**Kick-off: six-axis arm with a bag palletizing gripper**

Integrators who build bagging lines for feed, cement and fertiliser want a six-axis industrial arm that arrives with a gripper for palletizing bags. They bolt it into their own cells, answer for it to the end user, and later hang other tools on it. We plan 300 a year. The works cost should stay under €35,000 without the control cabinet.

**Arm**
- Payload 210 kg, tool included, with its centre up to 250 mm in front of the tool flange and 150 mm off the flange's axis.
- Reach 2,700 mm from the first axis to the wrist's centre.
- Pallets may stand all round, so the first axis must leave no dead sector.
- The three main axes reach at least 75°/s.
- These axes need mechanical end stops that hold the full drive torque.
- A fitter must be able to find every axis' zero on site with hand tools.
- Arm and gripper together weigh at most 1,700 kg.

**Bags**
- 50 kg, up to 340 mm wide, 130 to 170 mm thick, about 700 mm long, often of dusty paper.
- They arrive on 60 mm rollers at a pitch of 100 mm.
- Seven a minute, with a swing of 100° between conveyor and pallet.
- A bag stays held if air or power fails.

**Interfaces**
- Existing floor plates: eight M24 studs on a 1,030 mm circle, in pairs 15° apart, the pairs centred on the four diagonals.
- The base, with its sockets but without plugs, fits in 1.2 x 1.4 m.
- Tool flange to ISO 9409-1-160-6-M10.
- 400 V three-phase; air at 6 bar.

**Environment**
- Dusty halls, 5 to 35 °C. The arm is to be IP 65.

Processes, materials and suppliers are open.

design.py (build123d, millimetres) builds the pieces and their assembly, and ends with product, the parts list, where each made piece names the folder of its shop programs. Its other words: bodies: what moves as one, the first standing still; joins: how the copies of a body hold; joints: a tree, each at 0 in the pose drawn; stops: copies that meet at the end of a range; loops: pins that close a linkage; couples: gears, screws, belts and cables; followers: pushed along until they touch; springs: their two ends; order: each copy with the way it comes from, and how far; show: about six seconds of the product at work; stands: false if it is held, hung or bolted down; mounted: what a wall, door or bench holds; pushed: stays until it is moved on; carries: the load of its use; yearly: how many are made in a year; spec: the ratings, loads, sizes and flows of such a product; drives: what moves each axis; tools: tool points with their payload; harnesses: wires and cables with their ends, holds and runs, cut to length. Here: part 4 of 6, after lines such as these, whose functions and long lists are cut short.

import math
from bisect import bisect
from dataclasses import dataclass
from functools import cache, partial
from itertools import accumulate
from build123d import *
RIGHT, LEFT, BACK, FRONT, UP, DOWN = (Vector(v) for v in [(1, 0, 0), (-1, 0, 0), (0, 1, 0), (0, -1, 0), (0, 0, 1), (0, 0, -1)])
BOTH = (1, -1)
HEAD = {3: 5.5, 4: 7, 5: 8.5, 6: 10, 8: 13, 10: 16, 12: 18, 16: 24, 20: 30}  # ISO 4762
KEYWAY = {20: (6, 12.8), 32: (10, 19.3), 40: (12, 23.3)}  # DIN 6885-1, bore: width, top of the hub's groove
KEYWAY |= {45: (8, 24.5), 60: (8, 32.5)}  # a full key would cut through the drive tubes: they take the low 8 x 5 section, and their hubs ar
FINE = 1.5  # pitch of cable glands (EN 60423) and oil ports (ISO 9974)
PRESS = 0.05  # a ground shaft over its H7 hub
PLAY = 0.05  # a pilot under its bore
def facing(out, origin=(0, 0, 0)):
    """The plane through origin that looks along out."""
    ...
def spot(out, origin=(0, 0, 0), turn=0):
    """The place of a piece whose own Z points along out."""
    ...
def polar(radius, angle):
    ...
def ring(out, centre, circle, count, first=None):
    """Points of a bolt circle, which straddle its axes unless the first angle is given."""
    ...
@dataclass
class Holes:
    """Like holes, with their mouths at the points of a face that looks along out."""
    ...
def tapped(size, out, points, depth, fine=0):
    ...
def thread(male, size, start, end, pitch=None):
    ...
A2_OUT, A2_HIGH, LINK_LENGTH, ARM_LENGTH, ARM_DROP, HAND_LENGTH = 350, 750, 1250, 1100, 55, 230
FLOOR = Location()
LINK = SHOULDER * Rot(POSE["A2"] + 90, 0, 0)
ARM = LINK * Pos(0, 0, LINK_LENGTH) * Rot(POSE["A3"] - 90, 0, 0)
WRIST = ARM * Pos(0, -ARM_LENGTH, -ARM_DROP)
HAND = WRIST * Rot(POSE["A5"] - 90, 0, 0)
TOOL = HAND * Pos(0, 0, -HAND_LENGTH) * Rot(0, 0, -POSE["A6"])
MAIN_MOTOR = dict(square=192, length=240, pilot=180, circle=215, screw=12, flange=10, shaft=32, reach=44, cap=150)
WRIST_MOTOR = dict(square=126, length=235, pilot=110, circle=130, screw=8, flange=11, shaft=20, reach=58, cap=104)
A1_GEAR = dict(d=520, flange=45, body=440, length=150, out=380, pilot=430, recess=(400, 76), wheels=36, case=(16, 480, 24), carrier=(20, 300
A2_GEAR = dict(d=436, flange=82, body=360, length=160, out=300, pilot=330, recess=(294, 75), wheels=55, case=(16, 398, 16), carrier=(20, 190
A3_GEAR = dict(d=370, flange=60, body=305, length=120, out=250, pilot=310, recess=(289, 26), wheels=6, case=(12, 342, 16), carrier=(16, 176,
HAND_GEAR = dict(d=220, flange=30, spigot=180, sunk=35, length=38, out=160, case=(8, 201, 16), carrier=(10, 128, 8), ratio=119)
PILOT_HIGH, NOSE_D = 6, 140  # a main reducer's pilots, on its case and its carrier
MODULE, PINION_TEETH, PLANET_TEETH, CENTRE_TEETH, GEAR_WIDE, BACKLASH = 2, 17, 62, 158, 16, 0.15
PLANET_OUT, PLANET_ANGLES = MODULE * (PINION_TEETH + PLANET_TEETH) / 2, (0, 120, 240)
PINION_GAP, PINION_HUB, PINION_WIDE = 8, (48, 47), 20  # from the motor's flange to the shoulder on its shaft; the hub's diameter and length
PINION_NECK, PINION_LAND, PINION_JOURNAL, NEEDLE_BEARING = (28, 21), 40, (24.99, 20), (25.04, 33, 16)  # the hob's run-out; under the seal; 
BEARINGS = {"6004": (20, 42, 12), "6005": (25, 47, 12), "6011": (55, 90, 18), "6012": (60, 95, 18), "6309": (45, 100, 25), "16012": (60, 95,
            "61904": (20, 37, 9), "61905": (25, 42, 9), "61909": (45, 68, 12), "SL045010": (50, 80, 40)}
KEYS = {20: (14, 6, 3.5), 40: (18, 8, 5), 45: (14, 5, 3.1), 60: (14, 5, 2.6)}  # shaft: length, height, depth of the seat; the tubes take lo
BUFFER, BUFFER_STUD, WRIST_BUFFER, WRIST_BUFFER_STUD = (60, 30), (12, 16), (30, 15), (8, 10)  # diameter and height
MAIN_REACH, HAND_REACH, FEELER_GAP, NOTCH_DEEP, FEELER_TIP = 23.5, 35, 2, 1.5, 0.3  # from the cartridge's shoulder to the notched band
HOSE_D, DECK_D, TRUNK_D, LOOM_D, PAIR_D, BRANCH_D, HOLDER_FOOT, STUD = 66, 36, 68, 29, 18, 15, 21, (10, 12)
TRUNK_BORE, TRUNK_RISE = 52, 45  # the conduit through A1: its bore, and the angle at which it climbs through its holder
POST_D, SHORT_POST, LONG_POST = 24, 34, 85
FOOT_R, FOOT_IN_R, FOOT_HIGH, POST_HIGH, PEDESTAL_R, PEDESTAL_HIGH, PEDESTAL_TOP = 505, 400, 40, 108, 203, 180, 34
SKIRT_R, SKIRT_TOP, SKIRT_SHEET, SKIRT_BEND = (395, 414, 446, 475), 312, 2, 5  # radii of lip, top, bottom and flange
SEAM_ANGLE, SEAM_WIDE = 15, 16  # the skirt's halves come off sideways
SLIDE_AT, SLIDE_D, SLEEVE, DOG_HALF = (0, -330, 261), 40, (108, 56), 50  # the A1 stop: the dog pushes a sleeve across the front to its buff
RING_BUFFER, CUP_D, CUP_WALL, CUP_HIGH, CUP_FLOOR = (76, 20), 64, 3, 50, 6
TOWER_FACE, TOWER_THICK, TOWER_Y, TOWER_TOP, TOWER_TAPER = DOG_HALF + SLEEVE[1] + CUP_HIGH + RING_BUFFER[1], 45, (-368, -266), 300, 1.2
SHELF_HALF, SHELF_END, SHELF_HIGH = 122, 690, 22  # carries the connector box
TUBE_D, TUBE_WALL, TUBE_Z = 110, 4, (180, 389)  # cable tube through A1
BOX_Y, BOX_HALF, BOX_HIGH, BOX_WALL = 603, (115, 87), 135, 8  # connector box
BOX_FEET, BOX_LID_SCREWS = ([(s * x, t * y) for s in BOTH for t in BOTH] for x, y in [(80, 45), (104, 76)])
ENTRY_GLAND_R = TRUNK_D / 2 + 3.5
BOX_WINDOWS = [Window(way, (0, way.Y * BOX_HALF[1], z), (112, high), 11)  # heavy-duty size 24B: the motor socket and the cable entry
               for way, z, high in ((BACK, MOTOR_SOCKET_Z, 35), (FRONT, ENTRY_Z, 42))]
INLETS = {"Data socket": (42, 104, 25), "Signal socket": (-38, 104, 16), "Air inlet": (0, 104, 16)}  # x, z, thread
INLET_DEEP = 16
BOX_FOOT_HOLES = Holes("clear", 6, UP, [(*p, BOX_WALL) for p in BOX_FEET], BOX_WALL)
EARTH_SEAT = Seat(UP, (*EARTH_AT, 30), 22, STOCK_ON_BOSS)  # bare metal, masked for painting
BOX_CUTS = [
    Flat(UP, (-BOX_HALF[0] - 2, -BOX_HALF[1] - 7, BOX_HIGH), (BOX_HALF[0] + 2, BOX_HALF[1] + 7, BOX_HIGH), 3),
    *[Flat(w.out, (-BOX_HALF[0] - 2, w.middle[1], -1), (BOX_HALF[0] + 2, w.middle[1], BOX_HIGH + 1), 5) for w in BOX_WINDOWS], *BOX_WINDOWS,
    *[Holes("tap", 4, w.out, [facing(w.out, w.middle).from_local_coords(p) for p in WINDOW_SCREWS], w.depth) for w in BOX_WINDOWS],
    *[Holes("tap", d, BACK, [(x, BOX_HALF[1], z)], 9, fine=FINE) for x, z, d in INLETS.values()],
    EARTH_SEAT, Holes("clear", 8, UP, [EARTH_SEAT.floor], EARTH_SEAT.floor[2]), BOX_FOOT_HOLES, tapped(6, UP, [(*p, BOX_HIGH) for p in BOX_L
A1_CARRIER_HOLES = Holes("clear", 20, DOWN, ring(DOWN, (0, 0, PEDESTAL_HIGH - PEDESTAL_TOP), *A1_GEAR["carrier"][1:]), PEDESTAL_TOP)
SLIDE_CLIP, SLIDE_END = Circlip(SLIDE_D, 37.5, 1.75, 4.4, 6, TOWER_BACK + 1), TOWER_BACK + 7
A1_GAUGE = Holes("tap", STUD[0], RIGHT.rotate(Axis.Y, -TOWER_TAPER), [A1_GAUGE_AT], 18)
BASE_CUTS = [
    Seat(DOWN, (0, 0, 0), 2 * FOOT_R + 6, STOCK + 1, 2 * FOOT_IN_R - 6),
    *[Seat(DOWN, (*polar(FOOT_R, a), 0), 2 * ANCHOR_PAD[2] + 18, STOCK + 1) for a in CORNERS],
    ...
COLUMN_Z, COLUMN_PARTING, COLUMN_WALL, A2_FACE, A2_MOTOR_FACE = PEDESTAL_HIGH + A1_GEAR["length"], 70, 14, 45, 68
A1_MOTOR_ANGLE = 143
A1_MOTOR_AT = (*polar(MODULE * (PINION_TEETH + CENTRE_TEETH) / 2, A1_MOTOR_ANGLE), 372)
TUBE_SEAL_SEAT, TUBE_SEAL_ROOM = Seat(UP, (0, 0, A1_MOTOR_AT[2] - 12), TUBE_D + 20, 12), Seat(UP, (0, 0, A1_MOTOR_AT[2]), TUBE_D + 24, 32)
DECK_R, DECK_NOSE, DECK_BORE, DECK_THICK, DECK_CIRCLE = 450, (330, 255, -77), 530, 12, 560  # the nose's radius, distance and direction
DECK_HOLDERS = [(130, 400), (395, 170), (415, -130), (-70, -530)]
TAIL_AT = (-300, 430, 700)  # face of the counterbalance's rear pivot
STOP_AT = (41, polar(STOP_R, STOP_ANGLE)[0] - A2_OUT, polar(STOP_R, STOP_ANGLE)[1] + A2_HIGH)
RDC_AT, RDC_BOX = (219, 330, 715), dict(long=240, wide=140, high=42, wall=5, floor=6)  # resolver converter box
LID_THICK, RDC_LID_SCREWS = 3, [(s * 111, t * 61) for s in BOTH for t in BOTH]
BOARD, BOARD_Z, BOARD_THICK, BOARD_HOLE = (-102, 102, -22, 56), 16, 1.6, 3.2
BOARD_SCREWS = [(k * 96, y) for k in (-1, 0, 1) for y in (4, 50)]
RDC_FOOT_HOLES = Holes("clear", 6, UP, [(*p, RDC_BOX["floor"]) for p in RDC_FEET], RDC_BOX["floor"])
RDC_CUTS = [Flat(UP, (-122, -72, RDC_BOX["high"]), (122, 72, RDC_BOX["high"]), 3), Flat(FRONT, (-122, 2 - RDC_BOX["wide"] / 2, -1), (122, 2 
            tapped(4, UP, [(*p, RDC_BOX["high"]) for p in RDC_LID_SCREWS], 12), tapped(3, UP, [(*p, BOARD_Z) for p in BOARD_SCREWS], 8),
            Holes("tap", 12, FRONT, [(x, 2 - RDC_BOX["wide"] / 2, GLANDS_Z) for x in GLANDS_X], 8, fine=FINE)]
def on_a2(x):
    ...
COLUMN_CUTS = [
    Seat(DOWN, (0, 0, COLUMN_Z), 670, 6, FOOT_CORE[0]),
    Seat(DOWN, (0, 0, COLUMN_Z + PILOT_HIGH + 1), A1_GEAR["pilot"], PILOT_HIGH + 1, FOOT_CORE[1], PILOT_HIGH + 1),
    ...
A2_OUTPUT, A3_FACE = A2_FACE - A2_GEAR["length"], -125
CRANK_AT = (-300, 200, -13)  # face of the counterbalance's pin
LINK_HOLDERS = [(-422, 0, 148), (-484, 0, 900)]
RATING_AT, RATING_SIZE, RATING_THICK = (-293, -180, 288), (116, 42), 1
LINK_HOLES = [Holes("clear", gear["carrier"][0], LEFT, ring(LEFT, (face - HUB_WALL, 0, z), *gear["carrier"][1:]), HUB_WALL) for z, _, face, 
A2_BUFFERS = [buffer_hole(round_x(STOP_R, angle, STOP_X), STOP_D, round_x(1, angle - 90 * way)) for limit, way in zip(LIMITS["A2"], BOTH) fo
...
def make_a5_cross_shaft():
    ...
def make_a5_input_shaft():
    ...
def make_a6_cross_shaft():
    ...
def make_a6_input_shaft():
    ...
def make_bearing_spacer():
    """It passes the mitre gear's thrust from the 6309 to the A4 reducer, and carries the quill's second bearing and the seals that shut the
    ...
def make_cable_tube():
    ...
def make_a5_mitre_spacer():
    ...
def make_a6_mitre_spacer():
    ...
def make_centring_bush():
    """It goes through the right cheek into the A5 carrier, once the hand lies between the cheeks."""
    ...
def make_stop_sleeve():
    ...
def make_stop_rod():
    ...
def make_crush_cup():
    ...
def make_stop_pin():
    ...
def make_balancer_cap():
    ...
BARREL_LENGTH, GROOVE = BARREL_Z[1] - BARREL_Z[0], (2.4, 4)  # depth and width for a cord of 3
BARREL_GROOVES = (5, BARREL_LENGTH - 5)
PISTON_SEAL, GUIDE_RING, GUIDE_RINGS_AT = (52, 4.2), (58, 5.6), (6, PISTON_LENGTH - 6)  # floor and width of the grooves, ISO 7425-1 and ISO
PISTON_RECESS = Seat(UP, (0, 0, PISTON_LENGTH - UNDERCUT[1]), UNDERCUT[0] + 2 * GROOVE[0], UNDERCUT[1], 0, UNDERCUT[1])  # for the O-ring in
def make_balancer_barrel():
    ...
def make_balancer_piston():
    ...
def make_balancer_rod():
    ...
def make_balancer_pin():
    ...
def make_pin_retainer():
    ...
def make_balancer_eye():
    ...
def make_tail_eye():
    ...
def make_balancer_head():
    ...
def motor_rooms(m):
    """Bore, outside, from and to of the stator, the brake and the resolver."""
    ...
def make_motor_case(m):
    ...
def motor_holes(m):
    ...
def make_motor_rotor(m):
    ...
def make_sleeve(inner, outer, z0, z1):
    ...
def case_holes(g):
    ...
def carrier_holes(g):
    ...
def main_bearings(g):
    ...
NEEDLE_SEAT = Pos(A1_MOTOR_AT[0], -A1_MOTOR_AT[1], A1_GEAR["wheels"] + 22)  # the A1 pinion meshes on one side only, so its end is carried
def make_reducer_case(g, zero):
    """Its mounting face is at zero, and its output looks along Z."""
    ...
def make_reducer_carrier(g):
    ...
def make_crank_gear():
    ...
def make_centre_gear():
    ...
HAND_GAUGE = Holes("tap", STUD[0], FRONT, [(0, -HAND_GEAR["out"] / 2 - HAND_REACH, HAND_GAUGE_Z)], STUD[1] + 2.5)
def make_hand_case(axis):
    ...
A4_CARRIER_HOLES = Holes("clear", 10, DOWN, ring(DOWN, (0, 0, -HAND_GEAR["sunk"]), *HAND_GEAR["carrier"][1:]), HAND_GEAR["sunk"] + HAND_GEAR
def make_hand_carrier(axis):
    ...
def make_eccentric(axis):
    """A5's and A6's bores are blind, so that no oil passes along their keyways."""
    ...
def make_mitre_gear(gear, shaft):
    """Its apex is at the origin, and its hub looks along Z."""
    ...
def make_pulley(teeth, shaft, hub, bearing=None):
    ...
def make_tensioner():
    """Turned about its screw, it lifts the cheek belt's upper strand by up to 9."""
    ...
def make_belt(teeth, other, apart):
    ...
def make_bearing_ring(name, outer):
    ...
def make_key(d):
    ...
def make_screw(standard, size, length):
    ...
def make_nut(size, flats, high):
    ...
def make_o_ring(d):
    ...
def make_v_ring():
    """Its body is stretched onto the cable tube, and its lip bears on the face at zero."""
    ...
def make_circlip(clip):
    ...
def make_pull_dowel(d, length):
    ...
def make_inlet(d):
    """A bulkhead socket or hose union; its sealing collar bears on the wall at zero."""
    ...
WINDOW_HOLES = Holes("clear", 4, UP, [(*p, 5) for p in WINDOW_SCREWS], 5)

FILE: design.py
def make_motor_socket():
    with BuildPart() as socket:
        pad(oblong(-70, 70, -21.5, 21.5, 4), 0, 5)
        pad(oblong(-60, 60, -21.5, 21.5, 4), 5, 29)
        pad(oblong(-54, 54, -17, 17, 5), -INLET_DEEP, 0)
        pad(oblong(-56, 56, -17.5, 17.5, 3), 18, 29, mode=Mode.SUBTRACT)
        machine(WINDOW_HOLES)
    return socket.part


def make_cable_entry():
    with BuildPart() as entry:
        pad(oblong(-73, 73, -40, 40, 6), 0, 5)
        turn([(0, 5), (ENTRY_GLAND_R, 5), (ENTRY_GLAND_R, 24, 2), (0, 24)])
        bore(TRUNK_D, 5, 24)
        bore(DECK_D, 0, 5)
        machine(WINDOW_HOLES)
    return entry.part


def make_gland():
    with BuildPart() as gland:
        boss(12, -7, 0)
        pad(hexagon(16), 0, 4)
        turn([(0, 4), (8, 4), (8, 19, 3), (0, 19)])
        bore(5.4, -7, 19)
    return gland.part


def make_buffer(d, high, stud):
    with BuildPart() as buffer:
        turn([(0, 0), (d / 2, 0), (d / 2, high, d / 15), (0, high)])
        boss(stud[0], -stud[1], 0)
    return buffer.part


def make_plug(size, length):
    with BuildPart() as plug:
        spindle([(size, -length, 0), (size + 5, 0, 4)])
        pad(hexagon(size / 2), -3, 4, mode=Mode.SUBTRACT)
    return plug.part


def make_safety_valve():
    with BuildPart() as valve:
        spindle([(12, -12, 0), (17, 0, 3), (20, 3, 36)])
        pad(hexagon(22), 3, 13)
        bore(4, -11, 11, facing(RIGHT, (0, 0, 20)))
    return valve.part


def make_accumulator():
    with BuildPart() as vessel:
        turn([(4, -20), (10, -20), (10, 0), (13, 0), (13, 3), (16, 3), (16, 22), (68, 30, 58), (68, 187, 58), (14, 194), (14, 206), (0, 206), (0, 187), (61, 180, 52), (61, 37, 52), (4, 29)])
        pad(pierced(hexagon(36), [(0, 0, 8)]), 3, 14)
    return vessel.part


def make_pressure_gauge():
    with BuildPart() as gauge:
        boss(12, -12, 0)
        pad(hexagon(17), 0, 16)
        turn([(0, -12), (25, -12, 3), (25, 14), (23, 14), (23, 12), (0, 12)], facing(LEFT, (0, 0, 38)))
    return gauge.part


def make_filler():
    """A hand pump's hose screws on here, to fill the counterbalance or to let its pressure off."""
    with BuildPart() as filler:
        spindle([(12, -12, 0), (14, 0, 14), (20, 14, 36)])
        pad(hexagon(17), 0, 8)
    return filler.part


def make_rod_gland():
    """Guide, seal and wiper of the counterbalance's rod."""
    g = ROD_GLAND
    top = g["thick"] + g["wiper"]
    with BuildPart() as gland:
        spindle([(g["d"] - PLAY, 0.2 - g["sunk"], 0), (g["flange"], 0, g["thick"])])
        turn([(0, g["thick"]), (27, g["thick"]), (27, top - 3), (22, top), (0, top)])
        bore(ROD_D + 0.08, -g["sunk"], top)
        machine(ROD_GLAND_HOLES)
    return gland.part


def make_breather():
    with BuildPart() as breather:
        boss(5, -5, 0)
        pad(hexagon(8), 0, 4)
    return breather.part


def make_slot_nut(pitch, count):
    """Its origin is on the profile's face."""
    half = pitch * (count - 1) / 2 + 9
    with BuildPart() as nut:
        corners = [(3.9, -0.6), (3.9, -SLOT_LIP), (7.9, -SLOT_LIP), (7.9, -4.6), (5, -7.5)]
        pad(outline(corners + [(-y, z) for y, z in corners[::-1]]), -half, half, Plane.YZ)
        machine(slot_nut_holes(pitch, count))
    return nut.part


def slot_nut_holes(pitch, count):
    return Holes("tap", 6, UP, [(pitch * (k - (count - 1) / 2), 0, -0.6) for k in range(count)], 6.9)


def make_end_cap():
    with BuildPart() as cap:
        pad(oblong(-CELL, CELL, 0.3 - CELL / 2, CELL / 2 - 0.3, 3), 0, 3, taper=15)
        for s in BOTH:
            boss(6.9, -10, 0, facing(UP, (s * CELL / 2, 0, 0)))
    return cap.part


def make_locking_assembly():
    with BuildPart() as lock:
        band(25, LOCK_D + PRESS, -15, 5)
        for p in ring(UP, (0, 0, 5), 38, 8):
            boss(HEAD[6], 0, 6, facing(UP, p))
            pad(hexagon(5), 2.5, 6, facing(UP, p), Mode.SUBTRACT)
    return lock.part


def make_clamp_lever():
    with BuildPart() as lever:
        turn([(0, -10), (3, -10), (3, 0), (7, 0), (9, 8), (9, 24, 3), (0, 24)])
        pad(outline([(-7, 0), (7, 0), (8, 40, 6), (-8, 40, 6)]), 14, 22)
    return lever.part


FORK_PORTS, FORK_SWITCHES, END_LOCK = [(-8, 0, 52), (172, 0, 42)], [(50, 0, 33), (130, 0, 33)], (168, 0, 0)


def make_fork_cylinder():
    """Along X, with its trunnions at the origin."""
    with BuildPart() as barrel:
        turn([(10.05, -30), (16, -30), (16, -20), (32, -20, 2), (32, 22), (28, 22), (28, 150), (32, 150), (32, 185, 5), (0, 185), (0, 146), (25, 146), (25, 34), (10.05, 34)], Plane.YZ)
        for way in (FRONT, BACK):
            boss(24, 26, TRUNNION_Y[0] - 0.2, facing(way))
            boss(15.94, 30, 60, facing(way))
        for port in FORK_PORTS:
            boss(12, 26 - port[2], 0, facing(UP, port))
        turn([(0, 26), (12, 26), (12, 44, 2), (6, 44), (6, 41), (0, 41)], facing(FRONT, END_LOCK))
        for x, _, top in FORK_SWITCHES:
            pad(oblong(x - 12, x + 12, -3, 3), 27, top)
    return barrel.part


def make_fork_piston():
    """Piston, rod and clevis, with the clevis pin at the origin."""
    start = TRUNNION_X - PIVOT_X + FORK_STROKE / 2 + 34
    with BuildPart() as piston:
        turn([(0, 40), (10, 40), (10, start), (24.95, start), (24.95, start + 32), (0, start + 32)], Plane.YZ)
        pad(outline([(-14, -13, 10), (44, -13), (44, 13), (-14, 13, 10)]), -20, 20, Plane.XZ)
        pad(oblong(-15, 28, -LEVER_THICK / 2 - 0.3, LEVER_THICK / 2 + 0.3), -14, 14, mode=Mode.SUBTRACT)
        bore(12, -21, 21, Plane.XZ)
    return piston.part


def make_clevis_pin():
    return keyed_shaft([(11.95, -25, -21.2), (9, -21.2, -20.05), (11.95, -20.05, 20), (18, 20, 24)], [])


def make_e_clip(d, outside, thick):
    with BuildPart() as clip:
        band(d, outside, 0, thick)
        pad(outline([(0, 0.42 * d), (1.2 * d, 0.56 * d), (1.2 * d, -0.56 * d), (0, -0.42 * d)]), 0, thick, mode=Mode.SUBTRACT)
    return clip.part


GUIDE_LONG, GUIDE_RODS, GUIDE_PORTS = 109, (-41, 41), [(-34, 0, -20), (-34, 0, -92)]
GUIDE_TAPS = tapped(6, UP, [(*p, 0) for p in GUIDE_SCREWS], 13)
YOKE_TAPS = Holes("tap", 6, DOWN, [(0, z, 0) for _, _, z in BAR_HOLES.points], 11)


def make_guide_cylinder():
    with BuildPart() as body:
        pad(oblong(-24, 24, -56, 56, 4), -GUIDE_LONG, 0)
        bore(32, -16 - BAR_STROKE, -4)
        bore(16.1, -GUIDE_LONG, -20)
        for y in GUIDE_RODS:
            bore(20.1, -GUIDE_LONG, 0, facing(UP, (0, y, 0)))
        for port in GUIDE_PORTS:
            boss(12, -12, 0, facing(LEFT, port))
        machine(GUIDE_TAPS)
    return body.part


def make_guide_yoke():
    top = MOUNT_Z - CARRIER_Z - CARRIER_SIDE / 2 - BAR_STROKE
    with BuildPart() as yoke:
        pad(oblong(-22, 22, -55, 55, 4), 0, YOKE_TAPS.depth)
        boss(16, 5, top - 10)
        boss(31.9, top - 16, top - 4)
        for y in GUIDE_RODS:
            boss(20, 5, top - 2, facing(UP, (0, y, 0)))
        machine(YOKE_TAPS)
    return yoke.part


VALVE_HOLES = Holes("clear", 6, DOWN, [(s * 50, 0, -4) for s in BOTH], 4)
VALVE_PORTS = [(x, s * (VALVE_SIZE[1] / 2 + 6), -14) for s in (-1, 1) for x in (-27, -9, 9, 27)] + [(x, VALVE_SIZE[1] / 2 + 6, -34) for x in (-24, 24)]
VALVE_INPUTS = [(VALVE_SIZE[0] / 2 + 6, 20, z) for z in (-16, -32)]


def make_valve_terminal():
    wide, deep, high = VALVE_SIZE
    with BuildPart() as block:
        pad(oblong(-wide / 2, wide / 2, -deep / 2, deep / 2, 3), -high, 0)
        pad(oblong(-56, 56, -10, 10, 3), -4, 0)
        for x, _, _ in VALVE_PORTS[:4]:
            pad(oblong(x - 8, x + 8, -36, 28, 2), -high - 18, -high)
        for port in VALVE_PORTS:
            boss(12, -8, 0, facing(BACK if port[1] > 0 else FRONT, port))
        for x, y, z in VALVE_INPUTS:
            boss(8, -x, x, facing(RIGHT, (0, y, z)))
        machine(VALVE_HOLES)
    return block.part


REGULATOR_HOLES = Holes("clear", 6, FRONT, [(-28, -4, s * CELL / 2) for s in BOTH], 4)
REGULATOR_PORTS = [(s * 27, -24, 56) for s in BOTH]


def make_regulator():
    with BuildPart() as unit:
        pad(oblong(-36, 20, -24, 56, 3), 0, 4, Plane.XZ)
        pad(oblong(-20, 20, -44, -3, 4), 28, 56)
        turn([(0, -26), (6, -26), (6, -18), (16, -18, 8), (16, 58), (11, 58), (11, 61), (14, 61), (13, 78, 3), (0, 78)], facing(UP, (0, -24, 0)))
        boss(26, 40, 56, facing(FRONT, (0, 0, 42)))
        boss(10, -26, 26, facing(RIGHT, (0, -24, 42)))
        for port in REGULATOR_PORTS:
            boss(13, -22, 0, facing(UP, port))
        machine(REGULATOR_HOLES)
    return unit.part


# ================================================================ Places
A1_REDUCER, A2_REDUCER, A3_REDUCER = spot(DOWN, (0, 0, COLUMN_Z)), spot(LEFT, on_a2(A2_FACE)), ARM * spot(LEFT, (A3_FACE, 0, 0))
A2_CARRIER, A3_CARRIER = LINK * spot(LEFT, (A2_FACE, 0, 0)), LINK * spot(LEFT, (A3_FACE, 0, LINK_LENGTH))
A4_REDUCER, A5_REDUCER, A6_REDUCER = ARM * spot(FRONT, on_a4(ARM_NOSE)), HAND * spot(RIGHT, (A5_FACE, 0, 0)), HAND * spot(DOWN, (0, 0, A6_FACE))
BACK_PLATE = ARM * spot(BACK, on_a4(ARM_BACK + MOTOR_SHEET))
SLIDES = {"A4": BACK_PLATE * Rot(0, 0, 180) * Pos(0, BELT_CENTRES), "A5": BACK_PLATE * Pos(0, BELT_CENTRES)}
MOTORS = {"A1": spot(UP, A1_MOTOR_AT, A1_MOTOR_ANGLE - 90), "A2": spot(RIGHT, on_a2(A2_MOTOR_FACE)), "A3": ARM * spot(RIGHT, (A3_MOTOR_FACE, 0, 0)),
          **{axis: ARM * spot(BACK, (0, ARM_BACK + MOTOR_SHEET + MOTOR_PLATE[2], z - ARM_DROP)) for axis, z in WRIST_MOTORS.items()}}
APEX = WRIST * spot(BACK, (0, CROSS_AT, 0))
A5_CROSS_TURN = 180 / LARGE_MITRE["teeth"]
IDLER_TURN = meshing(A5_CROSS_TURN, SPUR_TEETH, 180, IDLER_TEETH)
A5_CROSS, IDLER_PIN = WRIST * spot(RIGHT, (0, CROSS_AT, 0), A5_CROSS_TURN), WRIST * spot(RIGHT, (0, CROSS_AT / 2, 0))
IDLER = IDLER_PIN * Rot(0, 0, IDLER_TURN)
A5_INPUT = WRIST * spot(RIGHT, (0, 0, 0), meshing(IDLER_TURN, IDLER_TEETH, 180, SPUR_TEETH))
A6_CROSS, A6_ACROSS, A6_INPUT = WRIST * spot(LEFT, (0, CROSS_AT, 0), 180 / SMALL_MITRE["teeth"]), HAND * spot(LEFT, turn=180 / SMALL_MITRE["teeth"]), HAND * spot(DOWN)
RIGHT_CARTRIDGE, LEFT_CARTRIDGES = WRIST * spot(RIGHT, (0, CROSS_AT, 0)), [WRIST * spot(LEFT, (0, y, 0)) for y in (CROSS_AT, 0)]
GEAR_COVER, BELT_COVER = (WRIST * spot(cheek["out"], cheek["out"] * cheek["outer"]) for cheek in (RIGHT_CHEEK, LEFT_CHEEK))
FLANGE, ADAPTER, MOUNT = TOOL * spot(DOWN, (0, 0, FLANGE_THICK)), TOOL * spot(DOWN), TOOL * Pos(0, 0, MOUNT_Z)
SKIRTS = [Rot(0, 0, SEAM_ANGLE + half) * spot(DOWN, (0, 0, SKIRT_TOP)) for half in (0, 180)]
DECK, RDC, BOX = Pos(0, 0, COLUMN_Z - DECK_THICK), spot(RIGHT, RDC_AT), Pos(0, BOX_Y, SHELF_HIGH)
DOG, STOP_ROD = Pos(0, 0, COLUMN_Z - A1_GEAR["flange"] - DOG_THICK), spot(RIGHT, SLIDE_AT)
MOTOR_SOCKET, CABLE_ENTRY = (BOX * spot(w.out, w.middle) for w in BOX_WINDOWS)
PINS, ROD_START = [spot(LEFT, TAIL_AT), LINK * spot(LEFT, CRANK_AT)], BALANCER_LENGTH - EYE_LONG - ROD_LENGTH
BALANCER_CAP, BALANCER_HEAD = BALANCER * Pos(0, 0, EYE_LONG), BALANCER * Pos(0, 0, HEAD_Z)
SIDES = {"right": TOOL, "left": TOOL * Rot(0, 0, 180)}
PIVOTS = {side: frame * Pos(PIVOT_X, 0, PIVOT_Z) for side, frame in SIDES.items()}
FORKS = {side: pivot * Rot(0, -FORK_OPEN, 0) for side, pivot in PIVOTS.items()}
LEVER_TURN = 90 + FORK_OPEN - FORK_SWING / 2
LEVERS = {side: pivot * spot(FRONT, turn=LEVER_TURN) for side, pivot in PIVOTS.items()}
CLEVIS_X, CLEVIS_Z = PIVOT_X + polar(LEVER_LENGTH, LEVER_TURN)[0], PIVOT_Z + polar(LEVER_LENGTH, LEVER_TURN)[1]
CYLINDER_TILT = Rot(0, math.degrees(math.atan2(CLEVIS_Z - TRUNNION_Z, TRUNNION_X - CLEVIS_X)), 0)
CYLINDERS = {side: frame * Pos(TRUNNION_X, 0, TRUNNION_Z) * CYLINDER_TILT for side, frame in SIDES.items()}
CLEVISES = {side: frame * Pos(CLEVIS_X, 0, CLEVIS_Z) * CYLINDER_TILT for side, frame in SIDES.items()}
GUIDES = {side: frame * Pos(BAR_X, 0, MOUNT_Z) for side, frame in SIDES.items()}
BARS = {side: TOOL * spot(FRONT, (s * BAR_X, 0, BAR_Z)) for side, s in zip(SIDES, BOTH)}
HANGERS = [frame * spot(FRONT, (s * HANGER_X, -BEAM_FACE, BEAM_Z)) for frame in SIDES.values() for s in BOTH]
BLOCKS = [pivot * Rot(0, 0, a) * spot(FRONT, (0, BEAM_FACE, 0)) for pivot in PIVOTS.values() for a in (0, 180)]
WEB = spot(FRONT) * Plane(Vector(SWING_OUTLINE[1]) + WEB_WAY * WEB_FROM, x_dir=WEB_WAY, z_dir=WEB_WAY.cross(UP)).location
RACKS = [Pos(TINE_OUT + (TINE_D + RACK_SIDE) / 2, 0, z) for z in RACK_Z]

VALVES, REGULATOR = TOOL * Pos(0, BEAM_Y, BEAM_BOTTOM), TOOL * Pos(REGULATOR_X, -BEAM_FACE, BEAM_Z)
SADDLE_TOPS = [frame * Pos(*p, BEAM_TOP) for frame in SIDES.values() for p in SADDLE_FEET]
SADDLE_FRONTS = [frame * spot(FRONT, (s * SADDLE_MIDDLE, -BEAM_FACE, BEAM_Z + CELL / 2)) for frame in SIDES.values() for s in BOTH]
DECK_SPOTS = [Pos(*p, COLUMN_Z) for p in DECK_HOLDERS]
HOSE_HOLDERS = [("column", DECK_SPOTS[1] * Pos(0, 0, LONG_POST) * Rot(0, 0, -70)), ("column", DECK_SPOTS[2] * Rot(0, 0, -98)), ("column", DECK_SPOTS[3] * Pos(0, 0, SHORT_POST) * Rot(0, 0, 178)),
                ("link", LINK * spot(LEFT, LINK_HOLDERS[0], -90) * Pos(0, 0, SHORT_POST)), ("link", LINK * spot(LEFT, LINK_HOLDERS[1], -90)), ("arm", ARM * Pos(ARM_HOSE_HOLDER))]
BRANCH_HOLDERS = [("arm", ARM * spot(LEFT, ARM_NOSE_HOLDER, -20)), ("wrist", WRIST * spot(LEFT, WRIST_HOLDER, 42) * Pos(0, 0, SHORT_POST)),
                  ("hand", HAND * spot(LEFT, TILT_HOLDER, -28))]
TOOL_HOLDER = TOOL * spot(BACK, (0, BEAM_FACE, BEAM_Z + CELL / 2))
GLANDS = [RDC * spot(FRONT, p) for p in RDC_CUTS[-1].points]
GAUGES = {axis: (body, *holes.heads(frame)) for axis, body, holes, frame in [
    ("A1", "base", A1_GAUGE, FLOOR), ("A2", "link", LINK_GAUGES[0], LINK), ("A3", "link", LINK_GAUGES[1], LINK),
    ("A4", "arm", HAND_GAUGE, A4_REDUCER), ("A5", "hand", HAND_GAUGE, A5_REDUCER), ("A6", "hand", HAND_GAUGE, A6_REDUCER)]}


def along(frame, z):
    return frame * Pos(0, 0, z)


def own(frame, way=UP):
    """A direction of a placed piece, in the product's frame."""
    return (frame * Pos(way)).position - frame.position


def wheel_places(axis, carrier, gear):
    """The crank gears, each turned to mesh with the motor's pinion."""
    tooth = own(carrier.inverse() * MOTORS[axis], RIGHT)
    turned = math.degrees(math.atan2(tooth.Y, tooth.X))
    return [carrier * Pos(*polar(PLANET_OUT, a), gear["wheels"]) * Rot(0, 0, meshing(turned, PINION_TEETH, a, PLANET_TEETH)) for a in PLANET_ANGLES]


CRANKS = {"A2": wheel_places("A2", A2_CARRIER, A2_GEAR), "A3": wheel_places("A3", A3_CARRIER, A3_GEAR)}
CENTRE_GEAR = along(A1_REDUCER, A1_GEAR["wheels"]) * Rot(0, 0, -meshing(A1_MOTOR_ANGLE - 90, PINION_TEETH, A1_MOTOR_ANGLE + 180, CENTRE_TEETH))

# ================================================================ Parts list
ORANGE, BLACK, DARK, YELLOW, ANODISED, AMBER = "#c8602c paint", "#17181b paint", "#34363c paint", "#d9a91e paint", "aluminium", "#a9622a plastic"
IRON, A356, AL, PROFILE, SHEET, S235, S355, C45, CRMO, CASE, WEAR, INOX = (
    "ductile iron", "aluminium A356", "aluminium 6061-T6", "aluminium 6063-T6", "steel DC01", "mild steel S235", "structural steel S355",
    "steel C45", "alloy steel 42CrMo4", "case-hardening steel 16MnCr5", "wear steel 450 HB", "stainless steel 304")
PIECES, MAKERS, COPIES = {}, {}, {}


def on(body, *places):
    return [(body, place) for place in places]


def both(body, frames, *places):
    """Copies on the right and on the left of the gripper."""
    return [(body if body == "tool" else f"{side} {body}", frame * place) for side, frame in frames.items() for place in places or [Location()]]


def made(name, maker, material, finish, copies, cuts=(), threads=()):
    threads = [*threads, *(t for cut in cuts if isinstance(cut, Holes) for t in cut.threads())]
    PIECES[name] = {"folder": name.lower().replace(" ", "_"), "material": material, "finish": finish, **({"threads": threads} if threads else {})}
    MAKERS[name], COPIES[name] = maker, copies


def bought(name, what, maker, copies, finish=None, **details):
    PIECES[name] = {"bought": what, **({"finish": finish} if finish else {}), **details}
    MAKERS[name], COPIES[name] = cache(maker), copies


def screws(name, size, length, copies, standard="ISO4762", finish="blackened steel", **details):
    bought(name, f"{standard} M{size}x{length}", partial(make_screw, standard, size, length), copies, finish, **details)


def male(size, length, pitch=None):
    return [thread(True, size, (0, 0, 0), (0, 0, -length), pitch)]


def female(size, top, depth, pitch=None):
    return [thread(False, size, (0, 0, top), (0, 0, top - depth), pitch)]


def seals(name, d, outside, wide, copies):
    bought(name, f"radial shaft seal {d}x{outside}x{wide}, FKM", partial(make_sleeve, d - 0.15, outside + 0.2, 0, wide), copies, "black rubber", material="rubber FKM",
           grams=round((outside ** 2 - d ** 2) * wide / 800))


def circlips(name, clip, copies):
    kind = "snap ring SW" if not clip.lug else "circlip DIN 471" if clip.floor < clip.d else "circlip DIN 472"
    bought(name, f"{kind} {clip.d}x{clip.thick}", partial(make_circlip, clip), copies, "blackened steel", material="spring steel", flexible=True, grams=round(clip.d * clip.wide * clip.thick / 45, 1))


def bearings(name, what, seats, grams=None):
    """Seats are (place, the inner ring's body, the outer ring's body)."""
    for k, which in enumerate(("inner", "outer")):
        bought(f"Bearing {name} {which}", what, partial(make_bearing_ring, name, k), [(seat[1 + k], seat[0]) for seat in seats], "steel", **({"grams": grams * (0.2, 0.8)[k]} if grams else {}))


# Steel screws are grade 10.9 or better, and screws and studs go in with threadlocker, which also seals them
# The wrist's gears run in three oil baths: the neck, the right cheek and the tilt housing; the belts run dry

# Base
made("Base", make_base, IRON, ORANGE, on("base", FLOOR), BASE_CUTS)
made("Skirt ring", make_skirt_ring, S235, ORANGE, on("base", Pos(0, 0, POST_HIGH)), RING_HOLES)
made("Skirt", make_skirt, SHEET, "#23262e paint", on("base", *SKIRTS))
screws("Skirt screw", 8, 35, on("base", *RING_HOLES[0].heads(Pos(0, 0, POST_HIGH), lift=SKIRT_SHEET)), "ISO7380")
screws("Rear skirt screw", 8, 16, on("base", *RING_HOLES[1].heads(Pos(0, 0, POST_HIGH), lift=SKIRT_SHEET)), "ISO7380")
made("Cable tube", make_cable_tube, S235, "chrome", on("base", FLOOR))
made("Stop rod", make_stop_rod, CRMO, "blackened steel", on("base", STOP_ROD))
circlips("Stop rod clip", SLIDE_CLIP, on("base", *(spot(way, SLIDE_AT) for way in (RIGHT, LEFT))))
made("Stop sleeve", make_stop_sleeve, C45, "blackened steel", on("A1 stop", STOP_ROD))
bought("Ring buffer", "polyurethane ring spring 76x39x20, 92 Shore A", partial(make_sleeve, SLIDE_D - 1, RING_BUFFER[0], -RING_BUFFER[1], 0),
       on("base", *(spot(way, way * TOWER_FACE + SLIDE_AT) for way in (RIGHT, LEFT))), AMBER, material="rubber PU", grams=80)
made("Crush cup", make_crush_cup, S235, "zinc steel", on("base", *(spot(-way, way * (TOWER_FACE - RING_BUFFER[1]) + SLIDE_AT) for way in (RIGHT, LEFT))))
made("Stop dog", make_stop_dog, WEAR, BLACK, on("column", DOG))
made("Connector box", make_connector_box, A356, BLACK, on("base", BOX), BOX_CUTS)
made("Connector lid", make_connector_lid, INOX, "stainless steel", on("base", along(BOX, BOX_HIGH)))  # bare, so that its screws earth it
screws("Connector box screw", 6, 20, on("base", *BOX_FOOT_HOLES.heads(BOX)))
screws("Connector lid screw", 6, 16, on("base", *(BOX * Pos(*p, BOX_HIGH + LID_THICK) for p in BOX_LID_SCREWS)), finish="stainless steel")
# The earth screw clamps the lug on the box's bare seat, and bonds the base by its thread
bought("Earth washer", "serrated contact washer M8, 8.4x18x1.4", partial(make_sleeve, 8.4, 18, 0, 1.4), on("base", BOX * Pos(EARTH_SEAT.floor)), "zinc steel", grams=2)
screws("Earth screw", 8, 45, on("base", along(BOX * Pos(EARTH_SEAT.floor), 1.4)), finish="zinc steel")
bought("Motor socket", "heavy-duty EMC bulkhead socket size 24B with gasket: PE and six modules, each of 4 poles 690 V 40 A, 2 poles 10 A and a screen clamp",
       make_motor_socket, on("base", MOTOR_SOCKET), "zinc steel", grams=420)
bought("Cable entry", f"split cable entry frame size 24B with gasket, potted insert and swivel gland for conduit {TRUNK_BORE}, IP 65", make_cable_entry, on("base", CABLE_ENTRY), "black plastic", grams=150)
screws("Socket screw", 4, 14, on("base", *WINDOW_HOLES.heads(MOTOR_SOCKET, CABLE_ENTRY)), finish="zinc steel")
for (name, (x, z, d)), what in zip(INLETS.items(), ["M23 bulkhead socket, 6 poles", "M12 bulkhead socket, 12 poles", "bulkhead push-in union for 8 mm hose"]):
    bought(name, what, partial(make_inlet, d), on("base", BOX * spot(BACK, (x, BOX_HALF[1], z))), "zinc steel", grams=5 * d, threads=male(d, INLET_DEEP, FINE))

# Main reducers
for axis, gear, case, carrier, torque, kg in [("A1", A1_GEAR, ("column", A1_REDUCER), ("base", A1_REDUCER), 6000, 125), ("A2", A2_GEAR, ("column", A2_REDUCER), ("link", A2_CARRIER), 7600, 108),
                                              ("A3", A3_GEAR, ("arm", A3_REDUCER), ("link", A3_CARRIER), 5000, 62)]:
    carried = "preloaded tapered roller main bearings for a tilting moment of 25 kN m (50 at peak)" if axis == "A2" else "main bearings"
    unit = f"{axis} two-stage cycloidal reducer, {torque} N m, oil filled, with {carried}, lip seal and zero notch"
    zero = -GAUGE_ANGLES[axis], (case[1].inverse() * along(GAUGES[axis][1], -MAIN_REACH)).position.Z
    bought(f"{axis} reducer case", unit, partial(make_reducer_case, gear, zero), [case], DARK, grams=440 * kg)
    bought(f"{axis} reducer carrier", unit, partial(make_reducer_carrier, gear), [carrier], "steel", grams=440 * kg, threads=carrier_holes(gear).threads())
    inner, outer, z0, z1 = main_bearings(gear)[0]
    bought(f"{axis} main bearing", unit, partial(make_sleeve, inner, outer, 0, z1 - z0), on(case[0], *(along(case[1], room[2]) for room in main_bearings(gear))), "chrome", grams=30 * kg)
    if axis == "A1":
        bought("A1 centre gear", unit, make_centre_gear, on("A1 centre gear", CENTRE_GEAR), "steel", grams=60 * kg)
        bought("A1 pinion bearing", unit, partial(make_sleeve, *NEEDLE_BEARING[:2], 0, NEEDLE_BEARING[2]), on("column", A1_REDUCER * NEEDLE_SEAT), "chrome", grams=40)
    else:
        bought(f"{axis} crank gear", unit, make_crank_gear, [(f"{axis} crank {k}", place) for k, place in enumerate(CRANKS[axis], 1)], "steel", grams=20 * kg)
    bought(f"{axis} O-ring", f"ORING {gear['pilot'] + 5}x3", partial(make_o_ring, gear["pilot"] + 5), on(case[0], along(case[1], GROOVE[0] / 2)), material="rubber NBR")
    heads = [head for head in case_holes(gear).heads(case[1]) if all((head.position - dog.position).length > DOG_THICK + 1 for dog in DOG_HOLES.heads(DOG))]
    screws(f"{axis} case screw", gear["case"][0], {"A1": 65, "A2": 90, "A3": 70}[axis], on(case[0], *heads))
screws("Dog screw", 16, 90, on("column", *DOG_HOLES.heads(DOG)))
seals("Hub seal", PINION_HUB[0], 62, 8, on("column", along(A2_REDUCER, -PILOT_HIGH)))
screws("A1 carrier screw", 20, 60, on("base", *A1_CARRIER_HOLES.heads(FLOOR)))
screws("A2 carrier screw", 20, 60, on("link", *LINK_HOLES[0].heads(LINK)))
screws("A3 carrier screw", 16, 55, on("link", *LINK_HOLES[1].heads(LINK)))

# Motors
MOTOR_BODIES = {"A1": "column", "A2": "column", "A3": "arm", "A4": "arm", "A5": "arm", "A6": "arm"}
for name, motor, axes, unit, kg in [("Main", MAIN_MOTOR, ("A1", "A2", "A3"), "AC servo motor 400 V 6 kW, 36 N m at standstill, with 24 V brake, resolver and thermistor", 25),
                                    ("Wrist", WRIST_MOTOR, ("A4", "A5", "A6"), "AC servo motor 400 V 2.8 kW, 11 N m at standstill, with 24 V brake, resolver and thermistor", 12)]:
    fixed = [(MOTOR_BODIES[axis], MOTORS[axis]) for axis in axes]
    bought(f"{name} motor", unit, partial(make_motor_case, motor), fixed, BLACK, grams=270 * kg)
    bought(f"{name} rotor", unit, partial(make_motor_rotor, motor), [(f"{axis} rotor", MOTORS[axis]) for axis in axes], "steel", grams=230 * kg)
    for (part, room), finish, share in zip(motor_rooms(motor).items(), ("copper", "zinc steel", "brass"), (387, 105, 8)):
        bought(f"{name} {part}", unit, partial(make_sleeve, *room), fixed, finish, grams=share * kg)
    screws(f"{name} motor screw", motor["screw"], 25, [(body, head) for body, place in fixed for head in motor_holes(motor).heads(place)], finish="zinc steel")
made("Input pinion", make_input_pinion, CASE, "steel", [(f"{axis} rotor", MOTORS[axis]) for axis in ("A1", "A2")])
made("Elbow pinion", make_elbow_pinion, CASE, "steel", on("A3 rotor", MOTORS["A3"]))

# Column
made("Column", make_column, IRON, ORANGE, on("column", FLOOR), COLUMN_CUTS)
seals("Tube seal", TUBE_D, TUBE_SEAL_SEAT.d, TUBE_SEAL_SEAT.height, on("column", Pos(TUBE_SEAL_SEAT.floor)))
bought("V-ring", "V-ring VA-110, NBR", make_v_ring, on("base", Pos(TUBE_SEAL_ROOM.floor)), "black rubber", material="rubber NBR", grams=18)
made("Hose deck", make_hose_deck, S235, ORANGE, on("column", DECK), DECK_CUTS)
screws("Deck screw", 8, 25, on("column", *DECK_HOLES.heads(DECK)))
made("Stop pin", make_stop_pin, CRMO, "blackened steel", on("column", spot(LEFT, (A2_FACE, *STOP_AT[1:]))))
made("Converter box", make_converter_box, A356, BLACK, on("column", RDC), RDC_CUTS)
screws("Box screw", 6, 16, on("column", *RDC_FOOT_HOLES.heads(RDC)))
made("Converter board", make_converter_board, "FR4", "green plastic", on("column", along(RDC, BOARD_Z)))
screws("Board screw", 3, 8, on("column", *(RDC * Pos(*p, BOARD_Z + BOARD_THICK) for p in BOARD_SCREWS)))
made("Converter lid", make_converter_lid, "aluminium 5052-H32", BLACK, on("column", along(RDC, RDC_BOX["high"])))
screws("Lid screw", 4, 12, on("column", *(RDC * Pos(*p, RDC_BOX["high"] + LID_THICK) for p in RDC_LID_SCREWS)), finish="zinc steel")
bought("Cable gland", "EMC cable gland M12x1.5 for 4 to 6.5 mm cable", make_gland, on("column", *GLANDS), "zinc steel", grams=14, threads=male(12, 7, FINE))

# Link arm and counterbalance
made("Link arm", make_link_arm, IRON, ORANGE, on("link", LINK), LINK_CUTS)
made("Rating plate", make_rating_plate, "aluminium 5052-H32", ANODISED, on("link", LINK * spot(FRONT, RATING_AT)))
bought("Stop buffer", "polyurethane stop buffer 60x30 on a steel plate with M12 stud", partial(make_buffer, *BUFFER, BUFFER_STUD),
       on("link", *(head for holes in A2_BUFFERS + A3_BUFFERS for head in holes.heads(LINK))), "black plastic", grams=170, threads=male(*BUFFER_STUD))
made("Balancer pin", make_balancer_pin, CRMO, "steel", [("column", PINS[0]), ("link", PINS[1])])
made("Pin retainer", make_pin_retainer, S235, "zinc steel", [(body, along(pin, PIN_COLLAR + EYE_WIDE)) for body, pin in COPIES["Balancer pin"]])
screws("Pin bolt", 16, 160, [(body, *RETAINER_HOLES.heads(place)) for body, place in COPIES["Pin retainer"]])
bearings("SL045010", "sealed cylindrical roller bearing SL04 5010, 50x80x40", [(along(PINS[0], PIN_COLLAR), "column", "balancer"), (along(PINS[1], PIN_COLLAR), "link", "balancer rod")], 760)
made("Tail eye", make_tail_eye, S355, BLACK, on("balancer", BALANCER), TAIL_EYE_CUTS)
made("Balancer eye", make_balancer_eye, S355, BLACK, on("balancer rod", BALANCER * spot(DOWN, (0, 0, BALANCER_LENGTH))), EYE_CUTS)
made("Balancer cap", make_balancer_cap, CRMO, BLACK, on("balancer", BALANCER_CAP), [CAP_HOLES, CAP_VENT])
bought("Cap dowel", "ISO2338 10x30", partial(keyed_shaft, [(CAP_DOWELS.size, 0, 30)], []), on("balancer", *CAP_DOWELS.heads(BALANCER_CAP, lift=-18)))
screws("Cap screw", 16, 55, on("balancer", *CAP_SCREWS.heads(BALANCER_CAP)))
bought("Breather", "sintered bronze breather M5", make_breather, on("balancer", *CAP_VENT.heads(BALANCER_CAP)), "brass", grams=2, threads=male(5, 5))
made("Balancer barrel", make_balancer_barrel, S355, BLACK, on("balancer", along(BALANCER, BARREL_Z[0])))
bought("Barrel O-ring", "ORING 78x3", partial(make_o_ring, 78), on("balancer", *(along(BALANCER, BARREL_Z[0] + z) for z in BARREL_GROOVES)), material="rubber NBR")
made("Balancer head", make_balancer_head, S355, BLACK, on("balancer", BALANCER_HEAD), HEAD_CUTS)
screws("Tie rod", 12, 350, on("balancer", *TIE_HOLES.heads(BALANCER_HEAD, lift=15)), "ROD")  # grade 10.9: 31 kN each at 300 bar
bought("Tie rod nut", "ISO4032 M12", partial(make_nut, 12, 18, 10.8), on("balancer", *TIE_HOLES.heads(BALANCER_HEAD)))
bought("Rod gland", "flanged rod guide cartridge 40x50, 350 bar, with its seals and wiper", make_rod_gland, on("balancer", along(BALANCER_HEAD, HEAD_SIZE[2])), "blackened steel", grams=430)
screws("Rod gland screw", 8, 20, on("balancer", *ROD_GLAND_HOLES.heads(along(BALANCER_HEAD, HEAD_SIZE[2]))))
made("Balancer rod", make_balancer_rod, CRMO, "chrome", on("balancer rod", along(BALANCER, ROD_START)), threads=male(*ROD_STUD) + [thread(True, ROD_STUD[0], (0, 0, ROD_LENGTH), (0, 0, ROD_LENGTH + ROD_STUD[1]))])
made("Balancer piston", make_balancer_piston, C45, "steel", on("balancer rod", along(BALANCER, ROD_START - PISTON_LENGTH)), threads=female(ROD_STUD[0], PISTON_RECESS.floor[2], PISTON_RECESS.floor[2]))
bought("Rod O-ring", "ORING 24x3", partial(make_o_ring, UNDERCUT[0]), on("balancer rod", along(BALANCER, ROD_START - UNDERCUT[1] / 2)), material="rubber NBR")
bought("Piston seal", "piston seal 63x52x4.2 to ISO 7425-1, 400 bar: PTFE ring on an NBR energiser", partial(make_sleeve, PISTON_SEAL[0] - 1.2, BARREL_BORE, -1.9, 1.9),
       on("balancer rod", along(BALANCER, ROD_START - PISTON_LENGTH / 2)), "black rubber", material="rubber NBR", grams=8)
bought("Guide ring", "split guide ring 63x58x5.5 of fabric and resin", partial(make_sleeve, GUIDE_RING[0], BARREL_BORE - 0.08, -2.75, 2.75),
       on("balancer rod", *(along(BALANCER, ROD_START - PISTON_LENGTH + z) for z in GUIDE_RINGS_AT)), "#4f7d86 plastic", grams=4)
bought("Accumulator", "diaphragm accumulator 1.4 L 350 bar, nitrogen, on a stud with captive seal", make_accumulator, on("balancer", *VESSEL_PORTS[-1].heads(BALANCER_HEAD)), BLACK, grams=6200, threads=male(20, 20, FINE))
bought("Oil plug", "self-sealing test coupling M16x2 with cap, on a sealed M12x1.5 stud", make_filler, on("balancer", SERVICE_PORTS[-1].heads(BALANCER_HEAD)[0]), "zinc steel", grams=65, threads=male(12, 12, FINE))
bought("Safety valve", "safety valve set to 340 bar, on a sealed M12x1.5 stud", make_safety_valve, on("balancer", SERVICE_PORTS[-1].heads(BALANCER_HEAD)[1]), "zinc steel", grams=90, threads=male(12, 12, FINE))
bought("Head plug", "screw plug M12x1.5 with captive seal, 400 bar", partial(make_plug, 12, 12), on("balancer", *PLUG_PORT[-1].heads(BALANCER_HEAD)), "zinc steel", grams=14, threads=male(12, 12, FINE))
bought("Pressure gauge", "pressure gauge 50 mm, 400 bar, with bonded seal", make_pressure_gauge, on("balancer", *GAUGE_PORT[-1].heads(BALANCER_HEAD)), "stainless steel", grams=140, threads=male(12, 12, FINE))
made("Balancer guard", make_balancer_guard, SHEET, BLACK, on("column", spot(FRONT, (0, GUARD_Y, 0))))
screws("Guard screw", 8, 12, on("column", *(Pos(*p, COLUMN_Z + GUARD["thick"]) for p in GUARD_FEET)))

# Forearm and wrist
made("Forearm", make_forearm, A356, ORANGE, on("arm", ARM), ARM_CUTS)
seals("Pinion seal", PINION_LAND, 52, 7, on("arm", ARM * spot(LEFT, (PINION_SEAL_X, 0, 0))))
made("Motor sheet", make_motor_sheet, INOX, "stainless steel", on("arm", along(BACK_PLATE, -MOTOR_SHEET)))
made("Motor plate", make_motor_plate, AL, ORANGE, on("arm", BACK_PLATE), MOTOR_SEAT)
screws("Motor plate screw", 8, 30, on("arm", *PLATE_HOLES.heads(BACK_PLATE)))
made("Motor slide", make_motor_slide, AL, ORANGE, on("arm", *SLIDES.values()), MOTOR_SEAT)
bought("Slide washer", "ISO7089 M8", partial(make_sleeve, 8.4, 16, 0, 1.6), on("arm", *(slide * Pos(*p, MOTOR_PLATE[2]) for slide in SLIDES.values() for p in SLIDE_SCREWS)))
screws("Slide screw", 8, 35, [(body, along(place, 1.6)) for body, place in COPIES["Slide washer"]])
bought("Belt cap", "rubber-covered end cap 47x7", partial(keyed_shaft, [(BELT_CAP[0] + 0.2, -BELT_CAP[1], 0)], []), on("arm", *(ARM * spot(LEFT, p) for p in BELT_HOLES)),
       "black rubber", material="rubber NBR", grams=18)

made("Wrist body", make_wrist_body, A356, ORANGE, on("wrist", WRIST), WRIST_CUTS)
made("Tilt housing", make_tilt_housing, A356, ORANGE, on("hand", HAND), TILT_CUTS)
screws("Bell screw", 6, 8, on("hand", *BELL_SCREWS.heads(HAND)), "ISO7380")
bought("Wrist buffer", "polyurethane stop buffer 30x15 on a steel plate with M8 stud", partial(make_buffer, *WRIST_BUFFER, WRIST_BUFFER_STUD),
       on("wrist", *(head for holes in A5_BUFFERS for head in holes.heads(WRIST))), AMBER, grams=25, threads=male(*WRIST_BUFFER_STUD))
for axis, case, carrier, eccentric in [("A4", ("arm", A4_REDUCER), ("wrist", A4_REDUCER), ("A4 shaft", A4_REDUCER)),
                                       ("A5", ("hand", A5_REDUCER), ("wrist", WRIST * spot(RIGHT, (A5_FACE, 0, 0))), ("A5 input", along(A5_INPUT, A5_FACE))),
                                       ("A6", ("hand", A6_REDUCER), ("tool", along(FLANGE, -HAND_GEAR["length"])), ("A6 input", A6_REDUCER))]:
    unit = f"{axis} cycloidal reducer 119:1, 1250 N m, with cross roller bearing, lip seals, gauge lug and zero notch, input {'splined' if axis == 'A4' else 'bored blind and slotted'} to order"
    bought(f"{axis} reducer case", unit, partial(make_hand_case, axis), [case], ORANGE, grams=4800, threads=HAND_GAUGE.threads())
    bought(f"{axis} reducer carrier", unit, partial(make_hand_carrier, axis), [carrier], "blackened steel", grams=9000, threads=[] if axis == "A4" else carrier_holes(HAND_GEAR).threads())
    bought(f"{axis} eccentric", unit, partial(make_eccentric, axis), [eccentric], "steel", grams=900)
    screws(f"{axis} case screw", 8, 40 if axis == "A4" else 35, on(case[0], *case_holes(HAND_GEAR).heads(case[1])))
bought("Wrist O-ring", "ORING 183x3", partial(make_o_ring, 183), [(body, along(place, GROOVE[0] / 2)) for axis in WRIST_MOTORS for body, place in COPIES[f"{axis} reducer case"]], material="rubber NBR")
screws("A4 carrier screw", 10, 80, on("wrist", *A4_CARRIER_HOLES.heads(A4_REDUCER)))
screws("A5 carrier screw", 10, 25, on("wrist", *A5_CARRIER_HOLES.heads(WRIST)))
bought("Carrier O-ring", f"ORING {CARRIER_O_RING}x3", partial(make_o_ring, CARRIER_O_RING), on("wrist", WRIST * spot(RIGHT, (A5_OUTPUT - GROOVE[0] / 2, 0, 0))), material="rubber NBR")
made("Centring bush", make_centring_bush, C45, "steel", on("wrist", WRIST * spot(RIGHT)))
bought("A5 dowel", "pull dowel ISO 8735 12x30, with M6 thread", partial(make_pull_dowel, A5_DOWELS.size, 30), on("wrist", *A5_DOWELS.heads(WRIST, lift=-30)), "steel", grams=23)
made("A4 tube", make_a4_tube, C45, "steel", on("A4 shaft", APEX))
made("A5 tube", make_a5_tube, C45, "steel", on("A5 shaft", APEX))
made("A6 tube", make_a6_tube, C45, "steel", on("A6 rotor", APEX))
made("Tube retainer", make_tube_retainer, S235, "zinc steel", on("arm", ARM * spot(BACK, on_a4(TUBE_BEARING_Y[1]))))
screws("Tube retainer screw", 8, 20, on("arm", *RETAINER_TAPS.heads(ARM, lift=TUBE_RETAINER["thick"])))
circlips("A4 tube clip", A4_TUBE_CLIP, on("A4 shaft", APEX))
circlips("Pulley clip", PULLEY_CLIP, on("A4 shaft", along(APEX, A4_BELT_Y - APEX_Y)))
made("A5 quill", make_a5_quill, C45, "steel", on("A5 shaft", APEX))
circlips("Quill clip", QUILL_CLIP, on("A5 shaft", APEX))
made("A6 shaft", make_a6_shaft, C45, "steel", on("A6 rotor", APEX))
circlips("A6 shaft clip", A6_SHAFT_CLIP, on("A6 rotor", APEX))
made("Bearing spacer", make_bearing_spacer, S355, "blackened steel", on("wrist", APEX))
bought("Spacer O-ring", "ORING 95x3", partial(make_o_ring, 95), on("wrist", along(APEX, SPACER_GROOVE)), material="rubber NBR")
seals("Neck seal", 65, BEARINGS["6011"][1], 10, on("wrist", along(APEX, NECK_SEAL_AT)))
seals("A6 shaft seal", *BEARINGS["61905"][:2], 7, on("A5 shaft", along(APEX, A6_SEAL_AT)))
made("A5 cross shaft", make_a5_cross_shaft, CRMO, "steel", on("A5 cross", A5_CROSS))
made("A5 input shaft", make_a5_input_shaft, CRMO, "steel", on("A5 input", A5_INPUT))
made("A6 cross shaft", make_a6_cross_shaft, CRMO, "steel", [("A6 cross", A6_CROSS), ("A6 across", A6_ACROSS)])
made("A6 input shaft", make_a6_input_shaft, CRMO, "steel", on("A6 input", A6_INPUT))
for name, (_, keys) in SHAFTS.items():
    d = keys[0][0]
    bought(f"{name} key", f"parallel key DIN 6885-{1 if d < 45 else 3} {KEYWAY[d][0]}x{KEYS[d][1]}x{KEYS[d][0]}", partial(make_key, d), [(body, along(place, z)) for body, place in COPIES[name] for _, z in keys], "steel", grams=4)
for axis, belt in (("A4", A4_BELT_Y), ("A5", A5_BELT_Y)):
    hub = MOTOR_SHOULDER - belt - PULLEY_WIDE
    bought(f"{axis} motor pulley", f"timing pulley 30-8M-20, bore 20 with keyway, hub {hub} long to order", partial(make_pulley, MOTOR_TEETH, 20, (44, hub)),
           on(f"{axis} rotor", ARM * spot(FRONT, (0, belt + PULLEY_WIDE, WRIST_MOTORS[axis] - ARM_DROP))), "steel", grams=670 + 9.5 * hub)
bought("A4 pulley", "flanged timing pulley 40-8M-20, with bore 60, keyway 8 and grooved bearing recess to order", partial(make_pulley, SHAFT_TEETH, 60, (70, A4_BELT_Y - TUBE_BEARING_Y[1]), BEARINGS["61909"]),
       on("A4 shaft", along(APEX, A4_BELT_Y - APEX_Y)), "steel", grams=830)
bought("A5 pulley", "flanged timing pulley 40-8M-20, with bore 45 and keyway 8 to order", partial(make_pulley, SHAFT_TEETH, 45, (52, A5_BELT_Y - APEX_Y - BEARING_END["61909"])),
       on("A5 shaft", along(APEX, A5_BELT_Y - APEX_Y)), "steel", grams=1070)
bought("Motor belt", "timing belt HTD 600-8M-20", partial(make_belt, SHAFT_TEETH, MOTOR_TEETH, BELT_CENTRES),
       on("arm", ARM * spot(BACK, on_a4(A4_BELT_Y), -90), ARM * spot(BACK, on_a4(A5_BELT_Y), 90)), "black rubber", material="rubber CR", grams=68)
bought("Cheek pulley", "timing pulley 24-8M-20, bore 20 with keyway", partial(make_pulley, CHEEK_TEETH, 20, (27, 8)), [(body, along(place, CHEEK_BELT_X)) for body, place in COPIES["A6 cross shaft"]], "steel", grams=360)
bought("Cheek belt", "timing belt HTD 552-8M-20", partial(make_belt, CHEEK_TEETH, CHEEK_TEETH, CROSS_AT), on("wrist", along(LEFT_CARTRIDGES[1], CHEEK_BELT_X)), "black rubber", material="rubber CR", grams=62)
# The tensioner's wheel turns on a ball bearing round its eccentric
bought("Tensioner", "flanged idler 18-8M-20 on an eccentric", make_tensioner, on("wrist", WRIST * spot(LEFT, TENSIONER_AT)), "steel", grams=190)
screws("Tensioner screw", 8, 50, on("wrist", along(WRIST * spot(LEFT, TENSIONER_AT), TENSIONER_HIGH)))
bought("A5 driving mitre", "ground mitre gear m2.5 z32, with bore 45 and keyway 8 to order", partial(make_mitre_gear, LARGE_MITRE, 45), COPIES["A5 quill"], "steel", grams=380)
bought("A5 driven mitre", "ground mitre gear m2.5 z32, bore 20 with keyway", partial(make_mitre_gear, LARGE_MITRE, 20), on("A5 cross", A5_CROSS), "steel", grams=700)
bought("A6 mitre", "ground mitre gear m2.5 z20, bore 20 with keyway", partial(make_mitre_gear, SMALL_MITRE, 20), COPIES["A6 shaft"] + COPIES["A6 cross shaft"] + COPIES["A6 input shaft"], "steel", grams=130)
made("A5 mitre spacer", make_a5_mitre_spacer, C45, "steel", COPIES["A5 cross shaft"])
made("A6 mitre spacer", make_a6_mitre_spacer, C45, "steel", COPIES["A6 cross shaft"])
